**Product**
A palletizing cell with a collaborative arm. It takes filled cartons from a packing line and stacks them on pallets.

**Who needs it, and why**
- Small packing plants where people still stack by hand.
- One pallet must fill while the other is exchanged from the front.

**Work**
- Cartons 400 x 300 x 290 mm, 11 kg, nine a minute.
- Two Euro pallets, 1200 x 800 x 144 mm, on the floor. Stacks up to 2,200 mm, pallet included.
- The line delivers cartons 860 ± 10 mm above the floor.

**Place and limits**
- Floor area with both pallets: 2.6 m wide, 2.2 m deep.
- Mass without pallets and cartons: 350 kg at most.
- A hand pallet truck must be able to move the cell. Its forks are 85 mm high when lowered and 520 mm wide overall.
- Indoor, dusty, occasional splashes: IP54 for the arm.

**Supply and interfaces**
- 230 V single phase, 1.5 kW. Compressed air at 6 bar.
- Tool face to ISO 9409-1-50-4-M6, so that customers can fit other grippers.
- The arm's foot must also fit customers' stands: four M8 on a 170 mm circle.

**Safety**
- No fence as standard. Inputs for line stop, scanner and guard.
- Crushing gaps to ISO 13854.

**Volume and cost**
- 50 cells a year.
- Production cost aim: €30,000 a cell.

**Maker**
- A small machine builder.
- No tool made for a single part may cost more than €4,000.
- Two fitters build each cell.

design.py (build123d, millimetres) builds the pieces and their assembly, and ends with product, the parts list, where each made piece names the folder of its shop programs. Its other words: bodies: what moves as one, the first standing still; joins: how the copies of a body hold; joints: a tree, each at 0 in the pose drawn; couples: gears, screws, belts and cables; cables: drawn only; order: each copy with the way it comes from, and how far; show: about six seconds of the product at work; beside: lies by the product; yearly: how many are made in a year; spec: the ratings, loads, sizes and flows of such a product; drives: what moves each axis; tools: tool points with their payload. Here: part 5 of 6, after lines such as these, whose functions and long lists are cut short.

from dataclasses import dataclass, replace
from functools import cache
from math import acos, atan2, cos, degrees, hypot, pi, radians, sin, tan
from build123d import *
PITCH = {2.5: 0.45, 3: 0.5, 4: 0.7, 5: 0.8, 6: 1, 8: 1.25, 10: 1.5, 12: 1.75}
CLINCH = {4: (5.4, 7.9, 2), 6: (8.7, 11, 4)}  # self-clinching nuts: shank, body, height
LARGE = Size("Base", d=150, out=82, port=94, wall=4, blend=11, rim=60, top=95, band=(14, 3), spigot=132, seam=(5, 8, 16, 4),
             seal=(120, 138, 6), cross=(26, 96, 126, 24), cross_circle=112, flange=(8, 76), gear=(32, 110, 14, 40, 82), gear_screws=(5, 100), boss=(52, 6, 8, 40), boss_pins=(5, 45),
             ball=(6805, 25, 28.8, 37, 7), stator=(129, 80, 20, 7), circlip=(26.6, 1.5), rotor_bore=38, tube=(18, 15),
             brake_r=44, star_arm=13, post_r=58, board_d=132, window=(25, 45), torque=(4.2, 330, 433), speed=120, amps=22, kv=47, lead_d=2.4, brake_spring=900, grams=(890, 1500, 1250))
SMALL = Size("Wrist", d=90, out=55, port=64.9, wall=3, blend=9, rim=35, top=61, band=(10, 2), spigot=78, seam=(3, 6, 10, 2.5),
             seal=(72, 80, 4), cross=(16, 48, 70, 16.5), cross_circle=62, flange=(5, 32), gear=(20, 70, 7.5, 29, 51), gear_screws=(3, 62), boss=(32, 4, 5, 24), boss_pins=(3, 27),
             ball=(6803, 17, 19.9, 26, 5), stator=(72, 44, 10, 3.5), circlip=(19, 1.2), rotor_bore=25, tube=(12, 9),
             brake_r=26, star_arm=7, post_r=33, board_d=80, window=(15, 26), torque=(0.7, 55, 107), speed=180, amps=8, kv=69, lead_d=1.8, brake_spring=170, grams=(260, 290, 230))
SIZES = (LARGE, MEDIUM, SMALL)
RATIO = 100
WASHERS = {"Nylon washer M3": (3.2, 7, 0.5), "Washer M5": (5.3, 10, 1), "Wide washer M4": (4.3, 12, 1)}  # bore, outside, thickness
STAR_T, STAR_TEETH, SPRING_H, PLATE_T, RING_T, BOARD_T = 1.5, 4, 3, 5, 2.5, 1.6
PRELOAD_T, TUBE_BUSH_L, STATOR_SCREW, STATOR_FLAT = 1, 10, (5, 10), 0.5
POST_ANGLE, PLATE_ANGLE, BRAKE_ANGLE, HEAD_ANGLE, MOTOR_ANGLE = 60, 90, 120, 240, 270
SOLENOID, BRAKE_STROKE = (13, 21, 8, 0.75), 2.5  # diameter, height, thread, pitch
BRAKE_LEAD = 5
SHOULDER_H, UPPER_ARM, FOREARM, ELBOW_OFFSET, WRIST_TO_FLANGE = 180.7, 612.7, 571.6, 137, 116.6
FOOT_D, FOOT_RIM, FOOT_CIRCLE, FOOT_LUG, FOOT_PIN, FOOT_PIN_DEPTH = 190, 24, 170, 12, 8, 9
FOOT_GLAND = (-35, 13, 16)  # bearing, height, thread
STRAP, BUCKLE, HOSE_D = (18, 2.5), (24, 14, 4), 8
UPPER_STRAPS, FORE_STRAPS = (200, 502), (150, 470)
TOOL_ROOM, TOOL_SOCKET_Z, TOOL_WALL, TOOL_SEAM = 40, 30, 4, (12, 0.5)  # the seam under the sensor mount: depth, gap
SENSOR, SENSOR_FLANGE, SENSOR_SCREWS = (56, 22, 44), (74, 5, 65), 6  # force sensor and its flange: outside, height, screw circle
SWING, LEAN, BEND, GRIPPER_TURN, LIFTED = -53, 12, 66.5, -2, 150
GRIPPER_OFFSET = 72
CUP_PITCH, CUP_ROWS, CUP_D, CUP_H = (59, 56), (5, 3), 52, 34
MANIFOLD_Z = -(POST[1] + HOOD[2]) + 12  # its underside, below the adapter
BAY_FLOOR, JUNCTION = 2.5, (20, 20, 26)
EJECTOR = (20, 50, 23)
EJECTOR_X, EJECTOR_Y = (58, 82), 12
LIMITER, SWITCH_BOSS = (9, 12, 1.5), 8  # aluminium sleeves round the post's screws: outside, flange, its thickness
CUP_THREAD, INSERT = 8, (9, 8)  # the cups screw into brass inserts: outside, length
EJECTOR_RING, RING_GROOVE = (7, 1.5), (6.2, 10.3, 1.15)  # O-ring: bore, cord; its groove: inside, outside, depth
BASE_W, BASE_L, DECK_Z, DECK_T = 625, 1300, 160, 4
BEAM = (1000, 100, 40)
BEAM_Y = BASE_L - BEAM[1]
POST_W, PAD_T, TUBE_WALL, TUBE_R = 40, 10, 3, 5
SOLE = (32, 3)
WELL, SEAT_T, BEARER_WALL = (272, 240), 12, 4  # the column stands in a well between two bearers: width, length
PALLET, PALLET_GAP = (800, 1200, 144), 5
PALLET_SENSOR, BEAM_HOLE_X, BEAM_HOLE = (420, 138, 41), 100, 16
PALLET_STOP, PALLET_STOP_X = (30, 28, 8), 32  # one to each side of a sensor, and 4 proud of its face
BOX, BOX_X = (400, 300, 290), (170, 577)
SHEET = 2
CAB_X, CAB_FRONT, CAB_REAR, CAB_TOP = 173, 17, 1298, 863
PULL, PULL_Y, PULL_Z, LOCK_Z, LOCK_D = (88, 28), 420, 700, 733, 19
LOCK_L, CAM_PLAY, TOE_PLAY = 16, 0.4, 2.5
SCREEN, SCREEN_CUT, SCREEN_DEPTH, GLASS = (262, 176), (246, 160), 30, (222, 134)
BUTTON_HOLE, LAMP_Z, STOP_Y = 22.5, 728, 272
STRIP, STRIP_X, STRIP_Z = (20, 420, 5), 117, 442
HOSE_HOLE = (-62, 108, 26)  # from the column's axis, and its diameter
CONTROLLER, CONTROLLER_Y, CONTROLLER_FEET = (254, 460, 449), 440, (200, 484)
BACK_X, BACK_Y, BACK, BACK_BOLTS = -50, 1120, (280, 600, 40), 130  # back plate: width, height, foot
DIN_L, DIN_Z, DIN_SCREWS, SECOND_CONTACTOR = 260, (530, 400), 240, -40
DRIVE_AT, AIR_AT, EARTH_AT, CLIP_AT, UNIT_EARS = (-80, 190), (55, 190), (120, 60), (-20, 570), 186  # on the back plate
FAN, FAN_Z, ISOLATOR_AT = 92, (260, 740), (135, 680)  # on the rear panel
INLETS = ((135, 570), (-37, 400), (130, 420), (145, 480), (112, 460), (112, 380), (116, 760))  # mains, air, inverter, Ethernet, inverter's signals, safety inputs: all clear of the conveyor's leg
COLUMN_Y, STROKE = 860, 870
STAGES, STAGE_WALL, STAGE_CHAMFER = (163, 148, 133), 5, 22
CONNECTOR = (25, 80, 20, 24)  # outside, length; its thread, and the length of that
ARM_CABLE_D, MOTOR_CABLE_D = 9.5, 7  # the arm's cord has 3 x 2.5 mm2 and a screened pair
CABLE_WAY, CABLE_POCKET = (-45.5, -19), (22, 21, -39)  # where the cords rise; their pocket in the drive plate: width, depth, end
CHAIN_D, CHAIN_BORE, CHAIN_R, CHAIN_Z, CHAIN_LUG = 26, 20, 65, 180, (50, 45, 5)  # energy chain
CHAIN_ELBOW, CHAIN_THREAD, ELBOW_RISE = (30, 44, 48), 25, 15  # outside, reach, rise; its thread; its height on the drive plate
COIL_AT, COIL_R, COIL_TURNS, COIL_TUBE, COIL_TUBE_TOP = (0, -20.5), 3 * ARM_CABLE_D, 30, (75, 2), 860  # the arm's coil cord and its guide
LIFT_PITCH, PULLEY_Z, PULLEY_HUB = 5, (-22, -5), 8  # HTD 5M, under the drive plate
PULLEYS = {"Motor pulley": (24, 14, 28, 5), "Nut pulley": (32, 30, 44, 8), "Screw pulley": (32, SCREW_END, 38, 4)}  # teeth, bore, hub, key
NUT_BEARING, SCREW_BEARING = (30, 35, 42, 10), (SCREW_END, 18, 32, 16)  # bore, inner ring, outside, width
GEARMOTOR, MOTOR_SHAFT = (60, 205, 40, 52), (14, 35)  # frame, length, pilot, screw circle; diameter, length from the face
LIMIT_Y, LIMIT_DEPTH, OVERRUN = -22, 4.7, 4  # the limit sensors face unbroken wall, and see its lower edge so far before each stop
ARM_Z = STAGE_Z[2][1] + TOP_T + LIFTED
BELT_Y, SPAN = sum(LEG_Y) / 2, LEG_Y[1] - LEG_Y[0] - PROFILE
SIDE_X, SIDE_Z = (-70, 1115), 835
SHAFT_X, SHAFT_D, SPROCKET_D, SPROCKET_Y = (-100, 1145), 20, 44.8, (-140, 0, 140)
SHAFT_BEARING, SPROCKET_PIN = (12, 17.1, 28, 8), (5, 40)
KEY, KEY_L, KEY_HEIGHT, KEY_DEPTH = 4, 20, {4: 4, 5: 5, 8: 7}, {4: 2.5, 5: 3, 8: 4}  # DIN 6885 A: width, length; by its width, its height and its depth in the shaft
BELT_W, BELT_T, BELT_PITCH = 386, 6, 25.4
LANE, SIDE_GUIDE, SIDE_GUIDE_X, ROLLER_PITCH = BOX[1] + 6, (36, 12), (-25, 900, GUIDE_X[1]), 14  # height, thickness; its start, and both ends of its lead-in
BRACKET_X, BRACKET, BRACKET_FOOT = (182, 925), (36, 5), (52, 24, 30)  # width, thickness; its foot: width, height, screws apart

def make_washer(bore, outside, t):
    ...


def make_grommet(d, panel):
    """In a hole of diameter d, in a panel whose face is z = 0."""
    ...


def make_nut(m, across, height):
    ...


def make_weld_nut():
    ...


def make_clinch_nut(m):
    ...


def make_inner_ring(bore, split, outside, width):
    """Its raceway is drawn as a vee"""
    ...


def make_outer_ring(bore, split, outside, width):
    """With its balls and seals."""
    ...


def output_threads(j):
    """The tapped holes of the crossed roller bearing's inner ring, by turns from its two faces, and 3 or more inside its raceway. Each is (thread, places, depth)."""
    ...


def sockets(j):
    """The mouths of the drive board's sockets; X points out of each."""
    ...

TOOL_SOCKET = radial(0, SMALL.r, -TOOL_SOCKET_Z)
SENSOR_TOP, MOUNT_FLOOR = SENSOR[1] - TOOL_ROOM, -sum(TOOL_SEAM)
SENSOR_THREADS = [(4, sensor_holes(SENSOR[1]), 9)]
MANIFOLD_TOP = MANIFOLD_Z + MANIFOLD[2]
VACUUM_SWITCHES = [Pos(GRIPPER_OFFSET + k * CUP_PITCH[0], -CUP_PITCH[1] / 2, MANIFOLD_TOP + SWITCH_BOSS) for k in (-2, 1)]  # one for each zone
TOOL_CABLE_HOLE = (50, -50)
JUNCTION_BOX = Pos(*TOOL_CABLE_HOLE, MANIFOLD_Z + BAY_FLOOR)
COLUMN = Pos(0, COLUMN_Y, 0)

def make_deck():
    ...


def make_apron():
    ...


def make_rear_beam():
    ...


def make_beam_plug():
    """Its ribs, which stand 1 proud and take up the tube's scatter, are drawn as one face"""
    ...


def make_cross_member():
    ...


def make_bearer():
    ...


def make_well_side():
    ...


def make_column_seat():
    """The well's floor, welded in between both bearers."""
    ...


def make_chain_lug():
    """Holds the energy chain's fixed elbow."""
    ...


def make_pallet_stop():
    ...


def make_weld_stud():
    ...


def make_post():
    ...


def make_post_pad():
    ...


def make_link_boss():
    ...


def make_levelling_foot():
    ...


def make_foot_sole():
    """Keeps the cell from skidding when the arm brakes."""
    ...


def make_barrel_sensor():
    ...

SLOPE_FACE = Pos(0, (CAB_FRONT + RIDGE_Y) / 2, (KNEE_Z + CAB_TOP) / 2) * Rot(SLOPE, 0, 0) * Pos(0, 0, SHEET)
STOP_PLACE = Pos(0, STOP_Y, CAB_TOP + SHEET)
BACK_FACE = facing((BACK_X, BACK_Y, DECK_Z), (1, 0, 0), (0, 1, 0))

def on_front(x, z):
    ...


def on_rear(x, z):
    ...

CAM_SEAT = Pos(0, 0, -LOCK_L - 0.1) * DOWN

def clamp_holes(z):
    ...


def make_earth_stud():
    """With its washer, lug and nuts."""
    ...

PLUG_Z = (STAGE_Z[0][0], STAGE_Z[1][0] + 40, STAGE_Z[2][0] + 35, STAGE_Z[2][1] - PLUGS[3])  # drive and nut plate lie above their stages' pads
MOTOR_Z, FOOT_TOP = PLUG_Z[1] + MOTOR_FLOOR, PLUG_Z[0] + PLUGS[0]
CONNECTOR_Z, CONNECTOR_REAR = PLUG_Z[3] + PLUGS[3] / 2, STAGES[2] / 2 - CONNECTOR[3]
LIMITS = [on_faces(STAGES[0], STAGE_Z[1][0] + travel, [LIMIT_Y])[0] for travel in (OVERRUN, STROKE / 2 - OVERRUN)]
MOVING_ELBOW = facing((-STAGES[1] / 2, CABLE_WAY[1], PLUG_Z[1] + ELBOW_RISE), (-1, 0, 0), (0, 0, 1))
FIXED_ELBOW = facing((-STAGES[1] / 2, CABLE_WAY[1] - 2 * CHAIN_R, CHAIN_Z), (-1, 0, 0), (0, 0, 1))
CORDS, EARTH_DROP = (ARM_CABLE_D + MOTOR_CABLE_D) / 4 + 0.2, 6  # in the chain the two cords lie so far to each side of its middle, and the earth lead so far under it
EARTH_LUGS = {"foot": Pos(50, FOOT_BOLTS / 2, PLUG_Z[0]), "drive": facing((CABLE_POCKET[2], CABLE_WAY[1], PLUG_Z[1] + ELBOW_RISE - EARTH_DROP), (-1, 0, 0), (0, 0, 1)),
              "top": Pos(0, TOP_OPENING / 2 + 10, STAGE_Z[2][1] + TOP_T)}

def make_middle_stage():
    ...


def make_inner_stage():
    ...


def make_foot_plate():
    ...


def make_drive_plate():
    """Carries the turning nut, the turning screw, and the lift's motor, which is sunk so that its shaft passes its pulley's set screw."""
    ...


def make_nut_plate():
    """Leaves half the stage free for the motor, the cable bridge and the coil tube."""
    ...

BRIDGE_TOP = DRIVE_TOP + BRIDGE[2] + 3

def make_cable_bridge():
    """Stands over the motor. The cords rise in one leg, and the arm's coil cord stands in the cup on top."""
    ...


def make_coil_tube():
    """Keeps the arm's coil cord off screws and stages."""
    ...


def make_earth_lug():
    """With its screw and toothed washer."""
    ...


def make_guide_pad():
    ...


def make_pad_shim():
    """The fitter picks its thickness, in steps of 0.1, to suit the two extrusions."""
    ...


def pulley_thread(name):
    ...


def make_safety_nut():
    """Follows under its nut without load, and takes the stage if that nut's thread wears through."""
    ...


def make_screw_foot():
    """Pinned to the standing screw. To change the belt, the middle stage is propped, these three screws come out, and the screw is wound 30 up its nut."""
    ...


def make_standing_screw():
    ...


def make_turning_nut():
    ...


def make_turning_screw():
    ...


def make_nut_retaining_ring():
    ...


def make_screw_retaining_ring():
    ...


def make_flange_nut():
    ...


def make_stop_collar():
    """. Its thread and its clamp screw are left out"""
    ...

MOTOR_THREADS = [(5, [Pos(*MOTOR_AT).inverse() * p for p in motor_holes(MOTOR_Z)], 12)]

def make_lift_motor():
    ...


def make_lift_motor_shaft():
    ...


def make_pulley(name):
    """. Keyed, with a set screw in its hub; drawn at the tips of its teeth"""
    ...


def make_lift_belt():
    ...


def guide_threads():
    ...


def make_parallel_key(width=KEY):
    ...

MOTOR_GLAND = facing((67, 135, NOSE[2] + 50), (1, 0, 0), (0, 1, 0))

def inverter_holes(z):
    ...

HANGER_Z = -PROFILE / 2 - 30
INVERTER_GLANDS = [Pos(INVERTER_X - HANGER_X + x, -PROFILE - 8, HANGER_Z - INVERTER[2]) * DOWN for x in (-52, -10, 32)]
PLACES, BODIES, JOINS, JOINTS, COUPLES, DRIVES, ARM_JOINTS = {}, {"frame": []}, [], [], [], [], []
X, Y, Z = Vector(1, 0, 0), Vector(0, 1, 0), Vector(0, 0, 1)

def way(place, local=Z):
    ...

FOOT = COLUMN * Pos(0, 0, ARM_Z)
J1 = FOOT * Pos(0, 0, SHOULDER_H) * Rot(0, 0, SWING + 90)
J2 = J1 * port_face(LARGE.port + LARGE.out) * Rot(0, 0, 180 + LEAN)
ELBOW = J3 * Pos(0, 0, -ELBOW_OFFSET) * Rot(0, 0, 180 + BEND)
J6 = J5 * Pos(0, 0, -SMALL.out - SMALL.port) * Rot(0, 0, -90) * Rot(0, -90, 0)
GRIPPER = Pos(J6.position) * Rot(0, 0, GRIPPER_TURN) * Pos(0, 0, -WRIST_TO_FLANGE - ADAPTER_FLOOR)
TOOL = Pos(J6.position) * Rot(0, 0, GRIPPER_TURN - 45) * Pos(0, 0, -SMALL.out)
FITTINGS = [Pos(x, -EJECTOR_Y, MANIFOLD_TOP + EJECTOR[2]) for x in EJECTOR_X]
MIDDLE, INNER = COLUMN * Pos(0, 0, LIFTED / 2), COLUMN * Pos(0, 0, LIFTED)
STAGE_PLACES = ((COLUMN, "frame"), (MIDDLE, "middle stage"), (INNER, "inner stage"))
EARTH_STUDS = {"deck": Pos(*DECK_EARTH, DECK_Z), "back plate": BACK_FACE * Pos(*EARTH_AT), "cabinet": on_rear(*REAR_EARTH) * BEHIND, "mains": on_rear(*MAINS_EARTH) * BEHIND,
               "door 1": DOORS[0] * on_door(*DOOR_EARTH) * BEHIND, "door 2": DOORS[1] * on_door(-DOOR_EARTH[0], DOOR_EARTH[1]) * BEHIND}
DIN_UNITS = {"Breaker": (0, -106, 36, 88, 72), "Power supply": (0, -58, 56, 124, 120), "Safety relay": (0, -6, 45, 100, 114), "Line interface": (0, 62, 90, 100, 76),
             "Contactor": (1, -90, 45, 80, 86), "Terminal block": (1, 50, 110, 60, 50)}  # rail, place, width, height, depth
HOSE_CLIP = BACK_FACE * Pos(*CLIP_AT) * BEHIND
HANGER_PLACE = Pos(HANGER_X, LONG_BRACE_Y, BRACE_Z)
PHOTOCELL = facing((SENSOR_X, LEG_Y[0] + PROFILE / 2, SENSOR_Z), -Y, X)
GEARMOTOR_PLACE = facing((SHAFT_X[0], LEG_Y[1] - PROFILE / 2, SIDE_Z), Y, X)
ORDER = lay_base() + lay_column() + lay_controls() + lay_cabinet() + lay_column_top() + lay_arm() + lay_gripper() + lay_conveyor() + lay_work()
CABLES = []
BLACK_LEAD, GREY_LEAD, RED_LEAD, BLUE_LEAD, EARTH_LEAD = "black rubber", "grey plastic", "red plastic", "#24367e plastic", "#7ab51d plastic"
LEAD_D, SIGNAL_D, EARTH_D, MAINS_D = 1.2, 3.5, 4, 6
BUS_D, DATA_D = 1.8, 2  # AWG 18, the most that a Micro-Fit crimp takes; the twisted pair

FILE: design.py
def spot(place, *local):
    return (place * Pos(*local)).position


def cable(d, finish, *corners, loose_from=None):
    """A cable along corners (body, point, radius). A corner without a radius gets three diameters, or a full sweep where the cable hangs loose. A bare point lies on the frame."""
    corners = [c if isinstance(c, tuple) and isinstance(c[0], str) else ("frame", c) for c in corners]
    radii = [c[2] if len(c) > 2 else 300 if loose_from and k >= loose_from else 3.05 * d for k, c in enumerate(corners)]
    corners = [(c[0], Vector(c[1])) for c in corners]
    legs = [b - a for (_, a), (_, b) in zip(corners, corners[1:])]
    room = [leg.length / (1 if k in (0, len(legs) - 1) else 2) for k, leg in enumerate(legs)]
    stops = [(*corners[0], legs[0].normalized())]
    for k, (body, point) in enumerate(corners[1:-1]):
        before, after = legs[k].normalized(), legs[k + 1].normalized()
        back = min(radii[k + 1] * tan(radians(before.get_angle(after) / 2)), room[k], room[k + 1])
        stops += [(body, point - before * back, before), (body, point + after * back, after)]
    stops.append((*corners[-1], legs[-1].normalized()))
    stops = [stop for stop, following in zip(stops, stops[1:]) if (stop[1] - following[1]).length > 0.6 * d] + stops[-1:]
    CABLES.append({"d": d, "finish": finish, "through": [[body, [round(v, 2) for v in point], [round(v, 4) for v in heading]] for body, point, heading in stops]})


def coil(low, high):
    """The corners of the arm's coil cord, from the head of the bridge's leg; its upper half goes with the inner stage."""
    x, y, steps = CABLE_WAY[0] - COIL_AT[0], CABLE_WAY[1] + CORDS - COIL_AT[1], 4 * COIL_TURNS
    start = degrees(atan2(y, x) - acos(COIL_R / hypot(x, y))) - 45
    return [("middle stage" if k < steps / 2 else "inner stage", spot(COLUMN * Pos(*COIL_AT) * Rot(0, 0, start - 90 * k), COIL_R * 2 ** 0.5, 0, low + (high - low) * k / steps)) for k in range(steps)]


def loom(j, *stops):
    """The data pair, and round it the wires of +48 V and 0 V, one for each contact, along stops (body, place, x, z)."""
    bodies, middle = zip(*((body, spot(place, x, 0, z)) for body, place, x, z in stops))
    legs = [(b - a).normalized() for a, b in zip(middle, middle[1:])]
    cable(DATA_D, GREY_LEAD, *zip(bodies, middle))
    for k in range(2 * j.bus_wires):
        off = way(stops[0][1], Y).rotate(Axis((0, 0, 0), legs[0]), 180 * k / j.bus_wires) * (DATA_D + BUS_D + 0.1) / 2
        corners = [middle[0] + off]
        for point, before, after in zip(middle[1:], legs, legs[1:]):
            mitre = (before + after).normalized()
            corners.append(point + off - before * (off.dot(mitre) / before.dot(mitre)))
            off -= mitre * 2 * off.dot(mitre)
        cable(BUS_D, RED_LEAD if k < j.bus_wires else BLACK_LEAD, *zip(bodies, corners + [middle[-1] + off]))


def wire_joint(j, at, out, link, output):
    """Lays the joint's own leads, and gives the ways from its board through the hub and through the port."""
    plugs, top = sockets(j), j.board_z + BOARD_T
    motor, head, brake = at * Rot(0, 0, MOTOR_ANGLE), at * Rot(0, 0, HEAD_ANGLE), at * plugs["brake"]
    r, winding = j.stator[0] / 2 - 4.2, j.stack_z + j.stator[2] + j.stator[3]
    for side, finish in ((-1, RED_LEAD), (0, BLUE_LEAD), (1, BLACK_LEAD)):
        y = side * (3.5 if j.heavy else 3)
        cable(j.lead_d, finish, (link, spot(motor, r, y, winding)), (link, spot(motor, r, y, top + 2.5)), (link, spot(at * plugs["motor"], 0, y, top + 2.5)))
    r, z = j.board_d / 2 + 1, j.deck_top + 6
    cable(LEAD_D, GREY_LEAD, *[(link, p) for p in (spot(head, j.ring_d / 2 + 10, 0, z), spot(head, r, 0, z), spot(head, r, 0, top + 2.2), spot(at * plugs["encoder"], 0, 0, top + 2.2))])
    for y, finish in ((-0.7, RED_LEAD), (0.7, BLACK_LEAD)):
        cable(LEAD_D, finish, (link, spot(brake, BRAKE_LEAD, y, top + 1.6)), (link, spot(brake, 0, y, top + 1.6)))
    z = top + 3.8
    low = min(j.window[1] + 2, z - 18)
    hub = [(link, at, plugs["hub"].position.X, z), (link, at, 0, z), (output, out, 0, j.dish_z)]
    port = [(link, at, x, height) for x, height in ((plugs["port"].position.X, z), (j.inner_r - 9, z), (j.inner_r - 9, low), (j.r + 5.5, low), (j.r + 5.5, 0))]
    return hub, port


def wire_arm():
    hubs, ports = zip(*(wire_joint(*joint) for joint in ARM_JOINTS))
    gland, inside = FOOT * Rot(0, 0, FOOT_GLAND[0]), FOOT_D / 2 - 21
    loom(LARGE, *hubs[0], ("inner stage", gland, 0, FOOT_GLAND[1]), ("inner stage", gland, inside, FOOT_GLAND[1]))
    loom(LARGE, *ports[0], *hubs[1][1::-1])
    loom(LARGE, *ports[1], *ports[2][::-1])
    loom(SMALL, *hubs[2], ("forearm", ELBOW, 0, 0), *ports[3][::-1])
    loom(SMALL, *hubs[3], *ports[4][::-1])
    loom(SMALL, *hubs[4][:2], *ports[5][::-1])
    loom(SMALL, *hubs[5], ("tool", TOOL, 0, SENSOR_TOP))
    cable(3, GREY_LEAD, ("tool", spot(TOOL, SENSOR[0] / 2, 0, -TOOL_SOCKET_Z)), ("tool", spot(TOOL * TOOL_SOCKET, 0, 0, -7)))
    socket, (x, y), half = spot(TOOL * TOOL_SOCKET, 0, 0, 14), TOOL_CABLE_HOLE, JUNCTION[0] / 2
    drop = [spot(GRIPPER, x, y, socket.Z - GRIPPER.position.Z), spot(GRIPPER * JUNCTION_BOX, 0, 0, JUNCTION[2])]
    cable(3, BLACK_LEAD, *[("tool", p) for p in (socket, *drop)])
    (left, near), (right, _) = (tuple(p.position)[:2] for p in VACUUM_SWITCHES)
    valves = -EJECTOR[1] / 2
    for corners in (((x + 5, y + half), (x + 5, valves)), ((x + half, y + 4), (EJECTOR_X[1], y + 4), (EJECTOR_X[1], valves)),
                    ((x - half, y), (left, y), (left, near - 8)), ((x + half, y - 4), (right, y - 4), (right, near - 8))):
        cable(2.5, BLACK_LEAD, *[("tool", spot(GRIPPER, *p, MANIFOLD_TOP + SWITCH_BOSS + 3)) for p in corners])
    z = CONNECTOR_Z + LIFTED - ARM_Z
    outside = [spot(FOOT, STAGES[2] / 2 + CONNECTOR[1], 0, z), spot(FOOT, 180, 0, z), spot(FOOT, 172, -70, -8), spot(gland, 140, 0, FOOT_GLAND[1]), spot(gland, inside, 0, FOOT_GLAND[1])]
    cable(ARM_CABLE_D, BLACK_LEAD, *[("inner stage", p) for p in outside], loose_from=1)


def terminal(piece, side, along=0, second=False):
    """A terminal on the upper (1) or lower (-1) shoulder of a unit on the rails."""
    rail, u, _, h, depth = DIN_UNITS[piece]
    return spot(BACK_FACE, (SECOND_CONTACTOR if second else u) + along, DIN_Z[rail] + side * 0.38 * h, 0.7 * depth)


def patch(d, finish, start, lane, *onward, end=None):
    """From a terminal out to its lane in front of the back plate; then on along corners, or across to the terminal `end`."""
    if end:
        square = min(abs(end.Y - start.Y), abs(end.Z - start.Z)) > 6.2 * d
        onward = [(lane, end.Y, start.Z)] * square + [(lane, end.Y, end.Z), end]
    cable(d, finish, start, (lane, start.Y, start.Z), *onward)


def wire_cabinet():
    mains, air, conveyor, photocell, network, signals, safety = (Vector(x, CAB_REAR + SHEET, z) for x, z in INLETS)
    isolator, controller = spot(on_rear(*ISOLATOR_AT), 0, 0, -SHEET - 44), CONTROLLER_Y + CONTROLLER[1] / 2
    drive = lambda u, v: spot(BACK_FACE, DRIVE_AT[0] + u, DRIVE_AT[1] + v, 140)
    under, over = (drive(0, side * (UNIT_EARS - 18) / 2).Z for side in (-1, 1))
    block, relay, logic = (lambda *at, piece=piece, **more: terminal(piece, *at, **more) for piece in ("Terminal block", "Safety relay", "Line interface"))

    def to_controller(d, finish, start, lane, z):
        patch(d, finish, start, lane, (lane, 985, start.Z), (lane, 985, z), (lane, controller, z))

    def to_front(start, lane, *onward):
        patch(SIGNAL_D, GREY_LEAD, start, lane, (lane, start.Y, 790), (lane, 330, 790), *onward)

    # 230 V
    cable(8, BLACK_LEAD, mains + Y * 20, mains - Y * 85, isolator - Y * 39, isolator)
    feed = terminal("Breaker", 1)
    patch(MAINS_D, BLACK_LEAD, feed, 100, (100, feed.Y, 775), (100, isolator.Y + 14, 775), isolator + (0, 14, 15))
    patch(MAINS_D, BLACK_LEAD, terminal("Breaker", -1), 92, end=block(1, -45))
    patch(MAINS_D, BLACK_LEAD, block(1, -30), 85, end=terminal("Power supply", -1))
    patch(MAINS_D, BLACK_LEAD, block(1, -15), 99, end=terminal("Contactor", 1, -10))
    patch(MAINS_D, BLACK_LEAD, terminal("Contactor", -1), 60, end=terminal("Contactor", 1, second=True))
    patch(MAINS_D, BLACK_LEAD, terminal("Contactor", -1, -14, second=True), 115, end=drive(15, 60))
    to_controller(MAINS_D, BLACK_LEAD, block(-1, -45), 108, 470)

    # Earth: the supply's core lands on its own stud beside the inlet. From there to the terminal block; on to back plate, base, column and cabinet; and to each door by a lead that unplugs.
    stud = {name: spot(place, 0, 0, 12) for name, place in EARTH_STUDS.items()}
    cable(EARTH_D, EARTH_LEAD, mains + Y * 20, mains - Y * 16, mains - Y * 42 - X * 10, stud["mains"] - Y * 30, stud["mains"])
    patch(EARTH_D, EARTH_LEAD, block(1, 45), stud["mains"].X, stud["mains"])
    foot = spot(COLUMN * EARTH_LUGS["foot"], 0, 0, 5)
    patch(EARTH_D, EARTH_LEAD, block(-1, 10), foot.X, (foot.X, block(-1, 10).Y, 500), (foot.X, foot.Y, 500), foot)
    patch(EARTH_D, EARTH_LEAD, block(-1, 15), 60, end=stud["back plate"])
    patch(EARTH_D, EARTH_LEAD, block(-1, 20), stud["deck"].X, stud["deck"])
    shell, start = stud["cabinet"], block(-1, 25)
    patch(EARTH_D, EARTH_LEAD, start, shell.X, (shell.X, start.Y, shell.Z), shell)
    for door, x, z in ((stud["door 1"], 130, shell.Z), (stud["door 2"], -130, 330)):
        cable(EARTH_D, EARTH_LEAD, shell, (x, 1275, z), (x, door.Y, z), (x, door.Y, door.Z), door)

    # Safety: the contactors' coils and mirror contacts, the controller's inputs and outputs, the lift drive's safe torque off, and the socket
    for lane, along, second in ((62, -20, False), (72, -10, True)):
        patch(SIGNAL_D, BLUE_LEAD, relay(-1, along), lane, end=terminal("Contactor", 1, 18, second))
        patch(SIGNAL_D, GREY_LEAD, relay(-1, along + 5), lane + 5, end=terminal("Contactor", 1, 10, second))
    for lane, along in ((104, 16), (109, 20)):
        to_controller(SIGNAL_D, GREY_LEAD, relay(-1, along), lane, 560)
    patch(SIGNAL_D, GREY_LEAD, relay(-1, 2), 82, *[(82, drive(-5, 0).Y, z) for z in (relay(-1).Z, over)])
    at = relay(1, 18)
    patch(5, GREY_LEAD, at, 50, (50, at.Y, safety.Z), (safety.X, at.Y, safety.Z), safety - Y * 16)

    # 24 V and signals
    patch(SIGNAL_D, BLUE_LEAD, terminal("Power supply", 1, -12), 82, end=relay(1, -6))
    patch(SIGNAL_D, BLUE_LEAD, terminal("Power supply", 1, 12), 87, end=logic(1, -40))
    to_controller(SIGNAL_D, GREY_LEAD, logic(-1, -40), 119, 540)
    patch(SIGNAL_D, GREY_LEAD, logic(-1, -32), 124, end=drive(15, 20))
    patch(SIGNAL_D, BLUE_LEAD, logic(-1, -24), 70, end=spot(BACK_FACE, AIR_AT[0] + 15, AIR_AT[1] + 20, 60))
    patch(SIGNAL_D, GREY_LEAD, logic(-1, -16), network.X, (network.X, logic(-1, -16).Y, network.Z), network - Y * 16)
    stop, start, panel = spot(STOP_PLACE, 0, 0, -SHEET - 44), spot(on_front(0, LAMP_Z), 0, 0, -SHEET - 44), spot(SLOPE_FACE, 60, 30, -SCREEN_DEPTH)
    to_front(relay(1, 6), 120, (0, stop.Y, 790), stop)
    to_front(logic(1, -30), 125, panel - way(SLOPE_FACE) * 30, panel)
    to_front(logic(1, -20), 130, start + Y * 40, start)
    to_front(relay(1, 0), 110, start + (8, 40, 0), start + X * 8)
    for lane, along, side in ((135, -10, -1), (140, 0, 1)):
        bar = spot(on_front(side * STRIP_X, STRIP_Z), 0, STRIP[1] / 2 - 10, -SHEET - 8)
        to_front(logic(1, along), lane, bar + Y * 60, bar)
    for lane, side, z in ((50, -1, FAN_Z[0]), (55, 1, FAN_Z[1])):
        fan = spot(on_rear(0, z), -38, 38, -32)
        patch(SIGNAL_D, BLUE_LEAD, logic(side, 40), lane, (lane, logic(side, 40).Y, fan.Z), fan - Y * 22, fan)
    for side, along in ((-1, 24), (1, 32)):
        lane, y, at = BEAM_HOLE_X + 3 * side, BEAM_Y + BEAM[1] / 2, logic(-1, along)
        x, z = side * PALLET_SENSOR[0], PALLET_SENSOR[1]
        patch(SIGNAL_D, BLACK_LEAD, at, lane, (lane, y, at.Z), (lane, y, z), (x, y + 6, z), (x, BEAM_Y + PALLET_SENSOR[2], z))
    low, high = (spot(COLUMN * p, 0, 0, 45 - LIMIT_DEPTH) for p in LIMITS)
    lane, y = WELL[0] / 2 - 3, drive(10, 0).Y
    cable(SIGNAL_D, BLACK_LEAD, low, (lane, low.Y, low.Z), (lane, low.Y, 195), (lane, y, 195), (60, y, 195), (60, y, under))
    cable(SIGNAL_D, BLACK_LEAD, high, (lane, high.Y, high.Z), (lane, high.Y, 460), (lane, y, 460), (0, y, 460), (0, y, over))

    # Through the energy chain: the arm's cord, the lift motor's cord and the stages' earth.
    arm, motor, earth = column_cords()
    at = arm[0][1]
    cable(ARM_CABLE_D, BLACK_LEAD, (-30, controller, at.Z), (-30, at.Y, at.Z), *arm)
    at = motor[0][1]
    cable(MOTOR_CABLE_D, "orange rubber", (20, y, under), (20, y, at.Z), (112, y, at.Z), (112, at.Y, at.Z), *motor)
    at = earth[0][1]
    patch(EARTH_D, EARTH_LEAD, block(-1, 5), 102, (102, block(-1, 5).Y, at.Z), (102, at.Y, at.Z), *earth)

    # To the conveyor, and the inverter's supply, signal and motor cables, which loop from its glands into the trough.
    eye = spot(PHOTOCELL, 0, -20, BRACKET[1] + 12)
    patch(4.5, BLACK_LEAD, logic(-1, 16), photocell.X, (photocell.X, logic(-1, 16).Y, photocell.Z), photocell + Y * 60, (eye.X - 60, eye.Y, 730), eye - Z * 100, eye)
    loops = []
    for k, gland in enumerate(INVERTER_GLANDS):
        x, y, front = gland.position.X, gland.position.Y + 9 * (k - 1), 7 * k - 92
        bight = [("frame", spot(HANGER_PLACE, *p), 200) for p in ((195, y, 4), (190, front, -110), (x + 75, front, -215), (x, gland.position.Y, -215))]
        loops.append([spot(HANGER_PLACE, -185, y, 4), *bight, spot(HANGER_PLACE * gland, 0, 0, -14)])
    for d, start, gland, loop in ((MAINS_D, terminal("Contactor", -1, 14, second=True), conveyor, loops[0]), (5, logic(-1, 8), signals, loops[1])):
        patch(d, BLACK_LEAD, start, gland.X, (gland.X, start.Y, gland.Z), (gland.X, loop[0].Y, gland.Z), *loop)
    box = spot(GEARMOTOR_PLACE * MOTOR_GLAND, 0, 0, -14)
    trough = loops[2][0] - X * 25
    cable(MAINS_D, BLACK_LEAD, box, box + X * 55, ("frame", (box.X + 55, box.Y - 30, 380), 200), ("frame", (trough.X, trough.Y, 380), 200), trough, *loops[2][1:])
    cable(10, BLUE_LEAD, air + Y * 14, (air.X, BACK_Y + AIR_AT[0] + 55, air.Z))


def chain_way(up=0, aside=0):
    """From the fixed elbow over the chain's crown to the moving elbow, for a cord that lies so far off the middle."""
    bend, reach, _ = CHAIN_ELBOW
    fixed, moving = spot(COLUMN * FIXED_ELBOW, up, aside, reach - up), spot(MIDDLE * MOVING_ELBOW, up, -aside, reach - up)
    crown = moving.Z - up + CHAIN_ELBOW[2] + (STROKE - LIFTED) / 4 + CHAIN_R + 10 - aside
    return [("frame", fixed, bend - up), ("frame", Vector(fixed.X, fixed.Y, crown), CHAIN_R - aside), ("middle stage", Vector(moving.X, moving.Y, crown), CHAIN_R - aside), ("middle stage", moving, bend - up)]


def on_stage(k, *points):
    place, body = STAGE_PLACES[k]
    return [(body, spot(place, *p)) for p in points]

def column_cords():
    """The corners of the arm's cord, the lift motor's cord and the earth lead, from the chain on. Above the bridge the arm's cord is a coil, which stretches from 0.44 to 0.88 m."""
    (x, y), z, top, low = CABLE_WAY, MOVING_ELBOW.position.Z, MOTOR_Z + GEARMOTOR[1], BRIDGE_TOP + 1.5 * ARM_CABLE_D
    arm = chain_way(0, -CORDS) + on_stage(1, (x, y + CORDS, z), (x, y + CORDS, low)) + coil(low + LIFTED / 2, PLUG_Z[3] + LIFTED - 95)
    arm += on_stage(2, (0, 8, PLUG_Z[3] - 50), (0, 0, CONNECTOR_Z), (CONNECTOR_REAR, 0, CONNECTOR_Z))
    motor = chain_way(0, CORDS) + on_stage(1, (x, y - CORDS, z), (x, y - CORDS, top + 26), (0, y - CORDS, top + 26), (0, y - CORDS, top))
    return arm, motor, chain_way(-EARTH_DROP) + on_stage(1, spot(EARTH_LUGS["drive"], 0, 0, 5))


def wire_column():
    """The energy chain stands in a loop beside the column, and follows the middle stage."""
    fixed, moving = (spot(elbow, CHAIN_ELBOW[2], 0, CHAIN_ELBOW[1]) for elbow in (COLUMN * FIXED_ELBOW, MIDDLE * MOVING_ELBOW))
    cable(CHAIN_D, "black plastic", fixed, *chain_way()[1:3], ("middle stage", moving))
    head, y = spot(EARTH_LUGS["top"], 0, 0, 5), (ARM_CABLE_D + EARTH_D) / 2 + 0.2
    core = ((CONNECTOR_REAR, y, CONNECTOR_Z), (head.X, y, CONNECTOR_Z), (head.X, 30, head.Z + 14), head + Z * 14, head)
    cable(EARTH_D, EARTH_LEAD, *on_stage(2, *core))  # the earth core of the arm's cord


def lay_hoses():
    """One hose for each vacuum zone. It hangs from its clip in a loop, runs 390 degrees clockwise round the base joint, along the arm at its straps, and over the wrist.
    Toward the conveyor and the left pallet the base unwinds it. The other way it takes 420 mm to the end of its range, and the loop has 500 to spare at full lift."""
    for side, u, fitting in zip((-1, 1), (15, 39), FITTINGS):
        valve, s = spot(BACK_FACE, AIR_AT[0] + u, AIR_AT[1] + 50, 42), side * (HOSE_D / 2 + 0.2)
        x, y, z, clip, low = HOSE_HOLE[0], COLUMN_Y + HOSE_HOLE[1] + s, 484 - s, spot(HOSE_CLIP, s, 0, 8), 250 + s
        corners = [valve, (valve.X, valve.Y, z), (valve.X, 1275 + s, z), (-108, 1275 + s, z), (-108, clip.Y + 30, z), (clip.X, clip.Y, 580), (clip.X, clip.Y, 810),
                   (-140, y, 810), (-140, y, low), (x, y, low), (x, y, CAB_TOP + 40), ("inner stage", (x, y, ARM_Z - 30)), ("inner stage", (x, y, ARM_Z + 45))]
        corners += [("shoulder link", spot(J1 * Rot(0, 0, turn), r, 0, height + s)) for turn, r, height in
                    ((40, 104, -100), (5, 96, -92), (-25, 102, -88), (-50, 108, -58), (-82, 90, -50), (-120, 87, -52), (-160, 87, -56), (-200, 90, -54), (-240, 94, -36), (-280, 112, 10))]
        corners += [("upper arm", spot(J2, *p)) for p in ((UPPER_STRAPS[0] - 30, -61, s - 12), (UPPER_STRAPS[1] + 15, -61, s - 8), (UPPER_ARM - 15, -68, s - 30))]
        corners += [("forearm", spot(ELBOW, *p)) for p in ((-85, -77 + s, 53), (-165, -139 + s, 10), (-106, -105 + s, -42), (20, -68, s - 18), (FORE_STRAPS[0], -47, s - 20), (FORE_STRAPS[1] - 10, -47, s - 20))]
        corners += [(body, spot(GRIPPER, along, across + s, height)) for body, along, across, height in
                    (("forearm", -205, 64, 252), ("wrist 1 link", -105, 36, 308), ("wrist 2 link", 20, 2, 316 + s / 2), ("tool", 104, -20, 225), ("tool", 90, -16, 110))]
        corners += [("tool", spot(GRIPPER * fitting, 0, 0, height)) for height in (45, 4)]
        cable(HOSE_D, BLACK_LEAD, *corners, loose_from=8)


wire_arm()
wire_cabinet()
wire_column()
lay_hoses()

# ---------------------------------------------------------------- a cycle
# Shortened for show: at work the lift moves only between layers, and the arm stands still meanwhile.


def reach(x, y, z, turn, lift, tilt=0):
    """The joints' values that set the cups' middle at this point, with the gripper turned so far from +X."""
    wrist = Vector(x, y, z) - way(Rot(0, 0, turn), X) * GRIPPER_OFFSET + Z * (J6.position.Z - GRIPPER.position.Z - MANIFOLD_Z + CUP_H) - J1.position - Z * 2 * lift
    beside = (J6.position - J1.position).dot(way(J1, X))
    ahead = (wrist.X ** 2 + wrist.Y ** 2 - beside ** 2) ** 0.5
    swing, out = degrees(atan2(wrist.Y, wrist.X) - atan2(beside, ahead)), ahead - SMALL.out - SMALL.port
    bend = acos((out ** 2 + wrist.Z ** 2 - UPPER_ARM ** 2 - FOREARM ** 2) / (2 * UPPER_ARM * FOREARM))
    lean = degrees(atan2(out, wrist.Z) - atan2(FOREARM * sin(bend), UPPER_ARM + FOREARM * cos(bend)))
    moves = {"lift": lift, "base": swing - SWING, "shoulder": lean - LEAN, "elbow": degrees(bend) - BEND, "wrist 2": tilt, "wrist 3": turn - GRIPPER_TURN - swing + SWING}
    return {name: round(value, 1) for name, value in {**moves, "wrist 1": moves["shoulder"] + moves["elbow"]}.items()}


PICK = (BOX_X[0], BELT_Y, SIDE_Z + SPROCKET_D / 2 + BELT_T + BOX[2] + 1)
PLACE = (BASE_W / 2 + PALLET_GAP + PALLET[0] - BOX[1] / 2, BEAM_Y - PALLET_STOP[2] - 1.5 * BOX[0], PALLET[2] + BOX[2])
SHOW = [{"move": reach(*PICK[:2], PICK[2] + 300, 0, 95), "seconds": 1.3},
        {"move": reach(*PICK, 0, 80), "seconds": 0.6},
        {"move": reach(*PICK[:2], PICK[2] + 250, 0, 60), "seconds": 0.5},
        {"move": {**reach(*PLACE[:2], PICK[2] + 100, -90, -30, tilt=-20), "conveyor": -500}, "seconds": 1.1},
        {"move": {**reach(*PLACE, -90, -75), "conveyor": -1000}, "seconds": 1.3},
        {"move": {name: 0 for name in reach(*PLACE, 0, 0)}, "seconds": 1.5}]

# ---------------------------------------------------------------- what is made, and what is bought

ALU, CAST, EXTRUDED, STEEL, SHEET_STEEL, GALVANISED = "aluminium 6061-T6", "aluminium A356", "aluminium 6063-T6", "mild steel S235", "steel DC01", "galvanised steel DX51D"
BLACK, ANTHRACITE, GREY, BLUE = "#1c1c1e paint", "#3b4146 paint", "#716e6a paint", "#84b0d6 plastic"
PIECES = {}


def made(material, finish, *names, **more):
    for name in names:
        PIECES[name] = {"folder": name.lower().replace(" ", "_"), "material": material, "finish": finish, **more}


def bought(name, sold_as, finish=None, grams=None, material=None, **more):
    PIECES[name] = {"bought": sold_as, **{k: v for k, v in dict(finish=finish, grams=grams, material=material).items() if v}, **more}


def male(d, z0, z1, pitch=None):
    return [{"male": True, "d": d, "pitch": pitch or PITCH[d], "from": [0, 0, z0], "to": [0, 0, z1]}]


def female(*sets, pitch=None):
    """Tapped holes of a bought part: sets of (thread, places, depth)."""
    return [{"male": False, "d": m, "pitch": pitch or PITCH[m], "from": list(p.position), "to": list((p * Pos(0, 0, -depth)).position)} for m, places, depth in sets for p in places]


made(STEEL, BLACK, "Deck", "Apron", "Rear beam", "Cross member", "Bearer", "Well side", "Column seat", "Chain lug", "Pallet stop", "Post", "Post pad", "Link boss", "Front rail", "Back rail", "End rail", "Leg sleeve", "Link sleeve", "Gusset", "Roof collar")
made(SHEET_STEEL, ANTHRACITE, "Console shell", "Console top", "Roof", "Rear panel", "Door frame", "Door", "Door stiffener")
made(GALVANISED, "zinc steel", "Back plate", "Belt skirt")
made("stainless steel 304", "stainless steel", "Slide bed", "Inverter hanger", "Rail bracket", "Sensor bracket", "Guide holder", "Pad shim", "Hatch cover")
made("acrylic", "#d4d6da plastic", "Light strip")
made(EXTRUDED, "aluminium", "Outer stage", "Middle stage", "Inner stage", "Leg", "Side beam", "Guide rail", "Cross brace", "Long brace", "End stop")
made(ALU, "aluminium", "Foot plate", "Drive plate", "Nut plate", "Top plate", "Nose plate", "Tension block", "Nip guard", "Arm foot", "Sensor mount", "Tool flange")
made(ALU, "aluminium", "Upper arm flare", "Upper arm tube", "Upper arm collar", "Forearm flare", "Forearm tube", "Forearm collar")
made(ALU, "#a89f7a anodised aluminium", "Tool adapter")
made(CAST, GREY, "Base housing", "Elbow housing", "Wrist housing", "Wrist 2 housing", "Forearm elbow")
made("acetal (POM)", "white plastic", "Guide pad")
made("PA12", "black plastic", "Gripper manifold", "Gripper hood", "Cable bridge", "Hose holder")
made("PVC", "grey plastic", "Coil tube")
made("rubber EPDM", "black rubber", "Outer wiper", "Middle wiper")
made("silicone", "black rubber", "Sensor lip")
made("steel C45", "zinc steel", "Drive shaft", "Idler shaft", "Screw foot")

for j in SIZES:
    n = j.name
    made("aluminium 7075-T6", "aluminium", f"{n} output flange")
    made(ALU, "aluminium", f"{n} gear cover", f"{n} rear plate", f"{n} wire tube")
    made("alloy steel 42CrMo4", "blackened steel", f"{n} rotor shaft")
    made("spring steel", "blackened steel", f"{n} brake star")  # hardened, to bear 1250 MPa
    made("stainless steel 304", "stainless steel", f"{n} bearing clamp")
    made("PA12", BLUE, f"{n} cap")
    made("foam", "black rubber", f"{n} cap gasket")
    made("rubber NBR", "black rubber", f"{n} seam band")
    made("acetal (POM)", "black plastic", f"{n} slide ring")
    made("FR4", "green", f"{n} drive board")
    reducer = f"strain wave reducer, component set size {j.gear[0]}, {RATIO}:1, {j.torque[2]} N m repeated peak"
    for piece, share in (("circular spline", 0.48), ("flexspline", 0.17), ("wave generator", 0.35)):
        bought(f"{n} {piece}", reducer, "steel", round(share * j.grams[0]), "steel")
    bearing = f"crossed roller bearing {j.cross[0]} x {j.cross[2]} x {j.cross[3]}, raceway {j.cross[1]}, sealed"
    bought(f"{n} output inner ring", bearing, "steel", round(0.5 * j.grams[1]), "steel", threads=female(*output_threads(j)))
    bought(f"{n} output outer ring", bearing, "steel", round(0.5 * j.grams[1]), "steel")
    for piece, share, finish in (("stator", 0.78, "copper"), ("rotor", 0.22, "blackened steel")):
        bought(f"{n} {piece}", f"frameless brushless motor {j.stator[0]} x {j.stator[2]}, 48 V, {j.torque[0]} N m, {j.amps} A rms at peak torque, winding Kv {j.kv}", finish, round(share * j.grams[2]))
    for piece in ("inner", "outer"):
        bought(f"Bearing {j.ball[0]} {piece} ring", f"BEARING {j.ball[0]}")
    bought(f"{n} lip seal", "radial shaft seal {} x {} x {}".format(*j.seal), "black rubber", material="rubber NBR")
    bought(f"{n} wave spring", f"nested wave spring washer for a {j.brake_seat} mm shaft, {j.brake_spring} N at {SPRING_H} mm", "blackened steel", material="spring steel")
    bought(f"{n} preload washer", f"wave preload washer for a {j.ball[3]} mm bearing, {3 * j.ball[3]} N at {PRELOAD_T} mm", "blackened steel", material="spring steel")
    bought(f"{n} tube bush", f"PTFE-lined plain bush {j.tube[0]} x {j.tube[0] + 2} x {TUBE_BUSH_L}", "bronze", material="bronze")
    bought(f"{n} V-ring", f"V-ring seal V-{j.tube[0]}A", "black rubber", material="rubber NBR")
    bought(f"{n} cable bush", f"flanged silicone cable bush for a {j.tube[1]} mm hole", "black rubber", material="silicone")
    bought(f"{n} snap ring", f"circlip DIN 471 {j.brake_seat} x {j.circlip[1]}", "blackened steel", material="spring steel")
    bought(f"{n} motor encoder", f"magnetic encoder ring {j.ring_seat} x {j.ring_d}, incremental", "blackened steel", round(j.ring_d / 4))
    bought(f"{n} output encoder", f"magnetic encoder ring {j.tube_seat} x {j.ring_d}, absolute, 20 bit", "blackened steel", round(j.ring_d / 3))

bought("Read head", "two-track magnetic encoder read head, 3.3 V", "black plastic", 4)
bought("Brake solenoid", "pull solenoid 48 V 2 W with spring-loaded locking pin", "zinc steel", 12, threads=male(SOLENOID[2], 0, -PLATE_T, SOLENOID[3]))
bought("Brake pin", "pull solenoid 48 V 2 W with spring-loaded locking pin", "steel", 4)
for length in sorted({length for j in SIZES for length in j.spacers}):
    bought(f"Spacer M3x{length}", f"hexagon spacer M3 x {length}, male and female", "brass", material="brass", threads=male(3, 0, -6) + female((3, [Pos(0, 0, length)], 7)))
bought("Force sensor", "six-axis force and torque sensor 500 N 30 N m, 48 V, with 24 V tool I/O", "aluminium", 150, threads=female(*SENSOR_THREADS))
bought("Tool socket", "M8 panel socket, 8 poles, 24 V 2 A, with plug", "black plastic", 8, threads=male(10, 0, -7, 1))
bought("Upper arm strap", "hook-and-loop strap 18 x 400, with buckle", "black fabric", 10, "fabric")
bought("Forearm strap", "hook-and-loop strap 18 x 330, with buckle", "black fabric", 8, "fabric")
bought("Suction cup", f"bellows suction cup {CUP_D} mm, M{CUP_THREAD} stem with flow restrictor", "#14804a rubber", 18, "TPU", threads=male(CUP_THREAD, 0, INSERT[1]))
bought("Threaded insert", f"INSERT M{CUP_THREAD}x{INSERT[1]}")
bought("Ejector O-ring", "ORING {}x{}".format(*EJECTOR_RING))
bought("Nylon washer M3", "NYLON M3")
bought("Ejector", "multi-stage vacuum ejector 6 bar with silencer, check valve and 24 V 1 W blow-off valve", "black plastic", 50, threads=female((10, [Pos(0, -EJECTOR_Y, EJECTOR[2])], 9), pitch=1))
bought("Hose fitting", "push-in fitting M10x1 for 8 mm hose", "brass", 12, "brass", threads=male(10, 0, -7, 1))
bought("Vacuum switch", "vacuum switch 24 V, M5", "black plastic", 8, threads=male(5, 0, -10, -0.8))
bought("Junction box", "sensor junction box 24 V, four ports, self-adhesive", "black plastic", 10)
bought("Compression limiter", "flanged compression limiter for M6", "aluminium", material="aluminium")

for piece in ("Lift motor", "Lift motor shaft"):
    bought(piece, "servo gearmotor 60 mm, 230 V 400 W, 4:1, 4.9 N m, keyed shaft {} x {}, with encoder and 24 V brake".format(*MOTOR_SHAFT), "black paint" if piece == "Lift motor" else "steel", 2500 if piece == "Lift motor" else 75)
PIECES["Lift motor"]["threads"] = female(*MOTOR_THREADS)
RIGHT_SCREW, LEFT_SCREW = (f"lead screw Tr16x4 {hand}-hand, with {nut} nut and safety nut, ends to drawing" for hand, nut in (("right", "sleeve"), ("left", "flange")))
bought("Standing screw", RIGHT_SCREW, "steel", 720, "steel")
bought("Turning nut", RIGHT_SCREW, "bronze", 260, "bronze")
bought("Turning screw", LEFT_SCREW, "steel", 820, "steel")
bought("Flange nut", LEFT_SCREW, "bronze", 220, "bronze")
for hand, unit in (("Right-hand", RIGHT_SCREW), ("Left-hand", LEFT_SCREW)):
    bought(f"{hand} safety nut", unit, "bronze", 25, "bronze")
    bought(f"{hand} stop collar", f"slit clamp collar, threaded Tr16x4 {hand.lower()}", "blackened steel", 30, "steel")
for piece, (teeth, bore, hub, key) in PULLEYS.items():
    bought(piece, f"timing pulley HTD {teeth}-5M-15, hub {hub} x {PULLEY_HUB}, bore {bore} with {key} mm keyway DIN 6885", "aluminium", material="aluminium", threads=female(*pulley_thread(piece)))
bought("Nut retaining ring", f"spiral retaining ring for a {NUT_BEARING[0]} mm shaft", "stainless steel", material="spring steel")
bought("Screw retaining ring", "circlip DIN 471 12 x 1", "blackened steel", material="spring steel")
bought("Washer M5", "ISO7089 M5")
bought("Wide washer M4", "washer ISO 7093 M4", "zinc steel", material="steel")
for piece, width in (("Motor key", PULLEYS["Motor pulley"][3]), ("Nut key", PULLEYS["Nut pulley"][3]), ("Parallel key", KEY)):
    bought(piece, f"parallel key DIN 6885 A {width} x {KEY_HEIGHT[width]} x {KEY_L}", "steel", material="steel")
bought("Chain elbow", f"swivel sweep elbow M{CHAIN_THREAD}x1.5 for a {CHAIN_D} mm round energy chain", "black plastic", 40, threads=male(CHAIN_THREAD, 0, -STAGE_WALL, 1.5))
bought("Earth lug", "earth screw M4 with toothed lock washer and ring lug", "copper", material="brass", threads=male(4, 0, -6))
bought("Lift belt", "timing belt HTD 335-5M-15", "black rubber", 20, "rubber CR")
for piece in ("inner", "outer"):
    bought(f"Nut bearing {piece} ring", "double row angular contact bearing 3806, 30 x 42 x 10", "steel", material="steel")
    bought(f"Screw bearing {piece} ring", "double row angular contact bearing 3201, 12 x 32 x 16", "steel", material="steel")
    bought(f"Bearing 6001 {piece} ring", "BEARING 6001")
bought("Arm connector", "bulkhead power and data connector M20, 48 V 20 A, with screw terminals and plug", "nickel", 140, threads=male(CONNECTOR[2], 0, -CONNECTOR[3], 1.5))
bought("Proximity sensor", "flush inductive proximity sensor M12, 4 mm on any metal, 24 V, with make and break outputs", "nickel", 25, threads=male(12, 0, 45, 1))
bought("Pallet sensor", "diffuse photocell M12 with background suppression, 1 to 50 mm, 24 V, normally open", "nickel", 25, threads=male(12, 0, 45, 1))

bought("Levelling foot", "levelling foot M10, 32 mm", "blackened steel", 70, "steel", threads=male(10, 72, 11))
bought("Foot sole", "FOOT {}x{}".format(*SOLE))
bought("Weld stud", "weld stud M6 x 12", "copper", material=STEEL, threads=male(6, 12, 0))
bought("Nut M6", "ISO4032 M6")
bought("Weld nut M10", "hexagon weld nut DIN 929 M10", BLACK, material=STEEL, threads=female((10, [Pos(0, 0, 8)], 9)))
bought("Nut M10", "ISO4032 M10")
bought("Thin nut M12", "sensor lock nut M12x1", "nickel", 4, threads=female((12, [Pos(0, 0, 4)], 4), pitch=1))
bought("Thin nut M16", "gland lock nut M16x1.5", "nickel", 5, threads=female((16, [Pos(0, 0, 4)], 4), pitch=1.5))
for m in CLINCH:
    bought(f"Clinch nut M{m}", f"CLINCH M{m}")
bought("Beam plug", "tube plug 100 x 40", "black plastic", material="HDPE")
bought("Gland M16", "cable gland M16x1.5, for 4.5 to 10 mm", "black plastic", material="PA6", threads=male(16, 0, -8, 1.5))
bought("Cable grommet", f"rubber grommet for a {BEAM_HOLE} mm hole", "black rubber", material="rubber EPDM")
bought("Hose grommet", f"rubber grommet for a {HOSE_HOLE[2]} mm hole", "black rubber", material="rubber EPDM")
bought("Earth stud", "welded earth stud M4 with toothed lock washer, ring lug and nuts", "copper", material=STEEL)
bought("Hose clip", "self-adhesive clip for two 8 mm hoses", "black plastic", material="PA6")
bought("Air inlet", "bulkhead push-in fitting M16x1.5 for 10 mm hose", "brass", 30, threads=male(16, 0, -16, 1.5))
bought("Network socket", "bulkhead Ethernet socket M16x1.5", "nickel", 30, threads=male(16, 0, -16, 1.5))
bought("Safety socket", "bulkhead socket M16x1.5, 12 poles, with bridging plug", "nickel", 30, threads=male(16, 0, -16, 1.5))
bought("Touch panel", "touch panel 10.1 inch, 24 V 10 W", "black plastic", 1000, threads=female((4, clamp_holes(-SCREEN_DEPTH), 10)))
bought("Touch glass", "touch panel 10.1 inch, 24 V 10 W", "#9fcdf0 plastic", 80)
bought("Panel clamp", "panel mounting clamp", "zinc steel", 20, "steel")
for piece, sold_as, finish in (("Stop button", "emergency stop button 22 mm, two normally closed contacts, 24 V", "#d8261c plastic"), ("Start button", "lit push button 22 mm, 24 V", "#46e07a plastic"),
                               ("Isolator", "two-pole isolator 22 mm, lockable, 230 V 16 A", "#d8261c plastic")):
    bought(piece, sold_as, finish, 35, threads=male(22, 0, -16, 1.5))
    bought(f"{piece} contacts", sold_as, "black plastic", 40, threads=female((22, [Pos(0, 0, -SHEET)], 18), pitch=1.5))
bought("LED bar", "LED signal bar 24 V 5 W, self-adhesive", "aluminium", 120)
bought("Flush pull", "snap-in flush pull 95 x 35", "black plastic", material="ABS")
bought("Door lock", "quarter-turn lock 19 mm", "chrome", 30, threads=male(LOCK_D, 0, -LOCK_L, 1))
bought("Lock spindle", "quarter-turn lock 19 mm", "chrome", 10, threads=female((5, [CAM_SEAT], 10)))
bought("Lock nut", "thin nut M19x1 for a quarter-turn lock", "zinc steel", 5, threads=female((LOCK_D, [Pos(0, 0, 4)], 4), pitch=1))
bought("Lock cam", "cranked cam for a quarter-turn lock", "zinc steel", material="steel")
bought("Filter fan", "filter fan 92 mm, 24 V 3 W", "#2c2f33 plastic", 190)
bought("Arm controller", "arm controller 230 V, 48 V 20 A output, with safety inputs and outputs", "#c9cbcc paint", 12000)
bought("DIN rail", "mounting rail TH 35-7.5", "zinc steel", material="steel")
bought("Breaker", "two-pole circuit breaker 230 V 10 A with 30 mA residual current trip, type F", "white plastic", 220)
bought("Power supply", "rail power supply 230 V to 24 V 5 A", "aluminium", 600)
bought("Safety relay", "configurable safety relay 24 V, PL e, 20 inputs and 4 safe outputs", "yellow plastic", 290)
bought("Line interface", "logic controller 24 V with digital I/O and Ethernet", "#4a5058 plastic", 380)
bought("Contactor", "contactor 230 V 12 A, 24 V coil, with mirror contact", "grey plastic", 300)
bought("Terminal block", "terminal block set with earth terminals", "grey plastic", 200)
bought("Lift drive", "servo drive 230 V 400 W, with two-channel safe torque off and brake output", "#30343a plastic", 1100)
bought("Air unit", "filter regulator with two solenoid valves, 24 V", "aluminium", 700)

bought("T-nut", "T-nut M6 for an 8 mm slot", "zinc steel", material="steel", threads=female((6, [Pos(0, 0, -1.5)], 8.5)))
bought("Corner bracket", "corner bracket 35 x 35 for an 8 mm slot", "aluminium", material="aluminium")
bought("Profile cap", "profile cap 40 x 40", "black plastic", material="PA6")
bought("Rail cap", "profile cap 40 x 40, grey", "#b9bcbe plastic", material="PA6")
bought("Nose cap", f"flush blanking cap for a {SHAFT_BEARING[2] - 4} mm bore, grey", "#b9bcbe plastic", material="PA6")
bought("Side guide", "bendable roller side guide {} x {}, cut to length".format(*SIDE_GUIDE), "#2f2f2e plastic", 650, threads=female(*guide_threads()))
bought("Sprocket", f"modular belt sprocket, 6 teeth, {SHAFT_D} mm bore", "white plastic", material="acetal (POM)")
bought("Conveyor belt", f"modular plastic chain belt {BELT_W} wide, {BELT_PITCH} pitch", "#4b4b49 plastic", 4600, "PP")
bought("Conveyor gearmotor", "worm geared motor 230 V 120 W, 15:1, 9 N m, hollow shaft", "#a9a89c paint", 5200, threads=female((16, [MOTOR_GLAND], 14), pitch=1.5))
bought("Gearmotor output", "worm geared motor 230 V 120 W, 15:1, 9 N m, hollow shaft", "steel", 190)
bought("Inverter", "enclosed frequency inverter 230 V 0.25 kW", "#8d887e paint", 1600, threads=female((5, inverter_holes(HANGER_Z), 12)) + female((16, INVERTER_GLANDS, 14), pitch=1.5))
bought("Photocell", "diffuse photocell 24 V, M12 nose", "black plastic", 20, threads=male(12, BRACKET[1], -12, 1))
bought("Pallet", "EPAL 1 Euro pallet 1200 x 800", "pine", 22000, "pine", prop=True)
bought("Carton", "filled carton 400 x 300 x 290", "#dcd8d4 card", 11000, "card", prop=True)

STANDARDS = {"Cap screw": "ISO4762", "Button screw": "ISO7380", "Countersunk screw": "ISO10642", "Set screw": "ISO4026", "Tapping screw": "TAPPING", "Dowel": "ISO2338"}
for name in PLACES:
    kind, _, size = name.rpartition(" ")
    if kind in STANDARDS:
        bought(name, f"{STANDARDS[kind]} {size}")


def copies(name, piece):
    return [place * piece for place in PLACES[name]]


if __name__ == "__main__":
    assembly = Compound(children=[
        *copies("Deck", make_deck()),  # Deck
        *copies("Cross member", make_cross_member()),  # Cross member
        *copies("Bearer", make_bearer()),  # Bearer
        *copies("Well side", make_well_side()),  # Well side
        *copies("Column seat", make_column_seat()),  # Column seat
        *copies("Chain lug", make_chain_lug()),  # Chain lug
        *copies("Clinch nut M6", make_clinch_nut(6)),  # Clinch nut M6
        *copies("Earth stud", make_earth_stud()),  # Earth stud
        *copies("Weld nut M10", make_weld_nut()),  # Weld nut M10
        *copies("Rear beam", make_rear_beam()),  # Rear beam
        *copies("Apron", make_apron()),  # Apron
        *copies("Pallet stop", make_pallet_stop()),  # Pallet stop
        *copies("Weld stud", make_weld_stud()),  # Weld stud
        *copies("Link boss", make_link_boss()),  # Link boss
        *copies("Post", make_post()),  # Post
        *copies("Post pad", make_post_pad()),  # Post pad
        *copies("Levelling foot", make_levelling_foot()),  # Levelling foot
        *copies("Foot sole", make_foot_sole()),  # Foot sole
        *copies("Nut M10", make_nut(10, 16, 8.4)),  # Nut M10
        *copies("Beam plug", make_beam_plug()),  # Beam plug
        *copies("Pallet sensor", make_barrel_sensor()),  # Pallet sensor
        *copies("Proximity sensor", make_barrel_sensor()),  # Proximity sensor
        *copies("Thin nut M12", make_nut(12, 17, 4)),  # Thin nut M12
        *copies("Cable grommet", make_grommet(BEAM_HOLE, TUBE_WALL)),  # Cable grommet
        *copies("Drive plate", make_drive_plate()),  # Drive plate
        *copies("Lift motor", make_lift_motor()),  # Lift motor
        *copies("Lift motor shaft", make_lift_motor_shaft()),  # Lift motor shaft
        *copies("Turning nut", make_turning_nut()),  # Turning nut
        *copies("Turning screw", make_turning_screw()),  # Turning screw
        *copies("Standing screw", make_standing_screw()),  # Standing screw
        *copies("Screw foot", make_screw_foot()),  # Screw foot
        *copies("Flange nut", make_flange_nut()),  # Flange nut
        *copies("Motor pulley", make_pulley("Motor pulley")),  # Motor pulley
        *copies("Nut pulley", make_pulley("Nut pulley")),  # Nut pulley
        *copies("Screw pulley", make_pulley("Screw pulley")),  # Screw pulley
        *copies("Lift belt", make_lift_belt()),  # Lift belt
        *copies("Cable bridge", make_cable_bridge()),  # Cable bridge
        *copies("Right-hand safety nut", make_safety_nut()),  # Right-hand safety nut
        *copies("Left-hand safety nut", make_safety_nut()),  # Left-hand safety nut
        *copies("Motor key", make_parallel_key(PULLEYS["Motor pulley"][3])),  # Motor key
        *copies("Nut key", make_parallel_key(PULLEYS["Nut pulley"][3])),  # Nut key
        *copies("Parallel key", make_parallel_key()),  # Parallel key
        *copies("Right-hand stop collar", make_stop_collar()),  # Right-hand stop collar
        *copies("Left-hand stop collar", make_stop_collar()),  # Left-hand stop collar
        *copies("Earth lug", make_earth_lug()),  # Earth lug
        *copies("Nut bearing inner ring", make_inner_ring(*NUT_BEARING)),  # Nut bearing inner ring
        *copies("Nut bearing outer ring", make_outer_ring(*NUT_BEARING)),  # Nut bearing outer ring
        *copies("Screw bearing inner ring", make_inner_ring(*SCREW_BEARING)),  # Screw bearing inner ring
        *copies("Screw bearing outer ring", make_outer_ring(*SCREW_BEARING)),  # Screw bearing outer ring
        *copies("Wide washer M4", make_washer(*WASHERS["Wide washer M4"])),  # Wide washer M4
        *copies("Washer M5", make_washer(*WASHERS["Washer M5"])),  # Washer M5
        *copies("Screw retaining ring", make_screw_retaining_ring()),  # Screw retaining ring
        *copies("Nut retaining ring", make_nut_retaining_ring()),  # Nut retaining ring
        *copies("Nut plate", make_nut_plate()),  # Nut plate
        *copies("Coil tube", make_coil_tube()),  # Coil tube
        *copies("Foot plate", make_foot_plate()),  # Foot plate
        *copies("Inner stage", make_inner_stage()),  # Inner stage
        *copies("Pad shim", make_pad_shim()),  # Pad shim
        *copies("Guide pad", make_guide_pad()),  # Guide pad
        *copies("Middle stage", make_middle_stage()),  # Middle stage
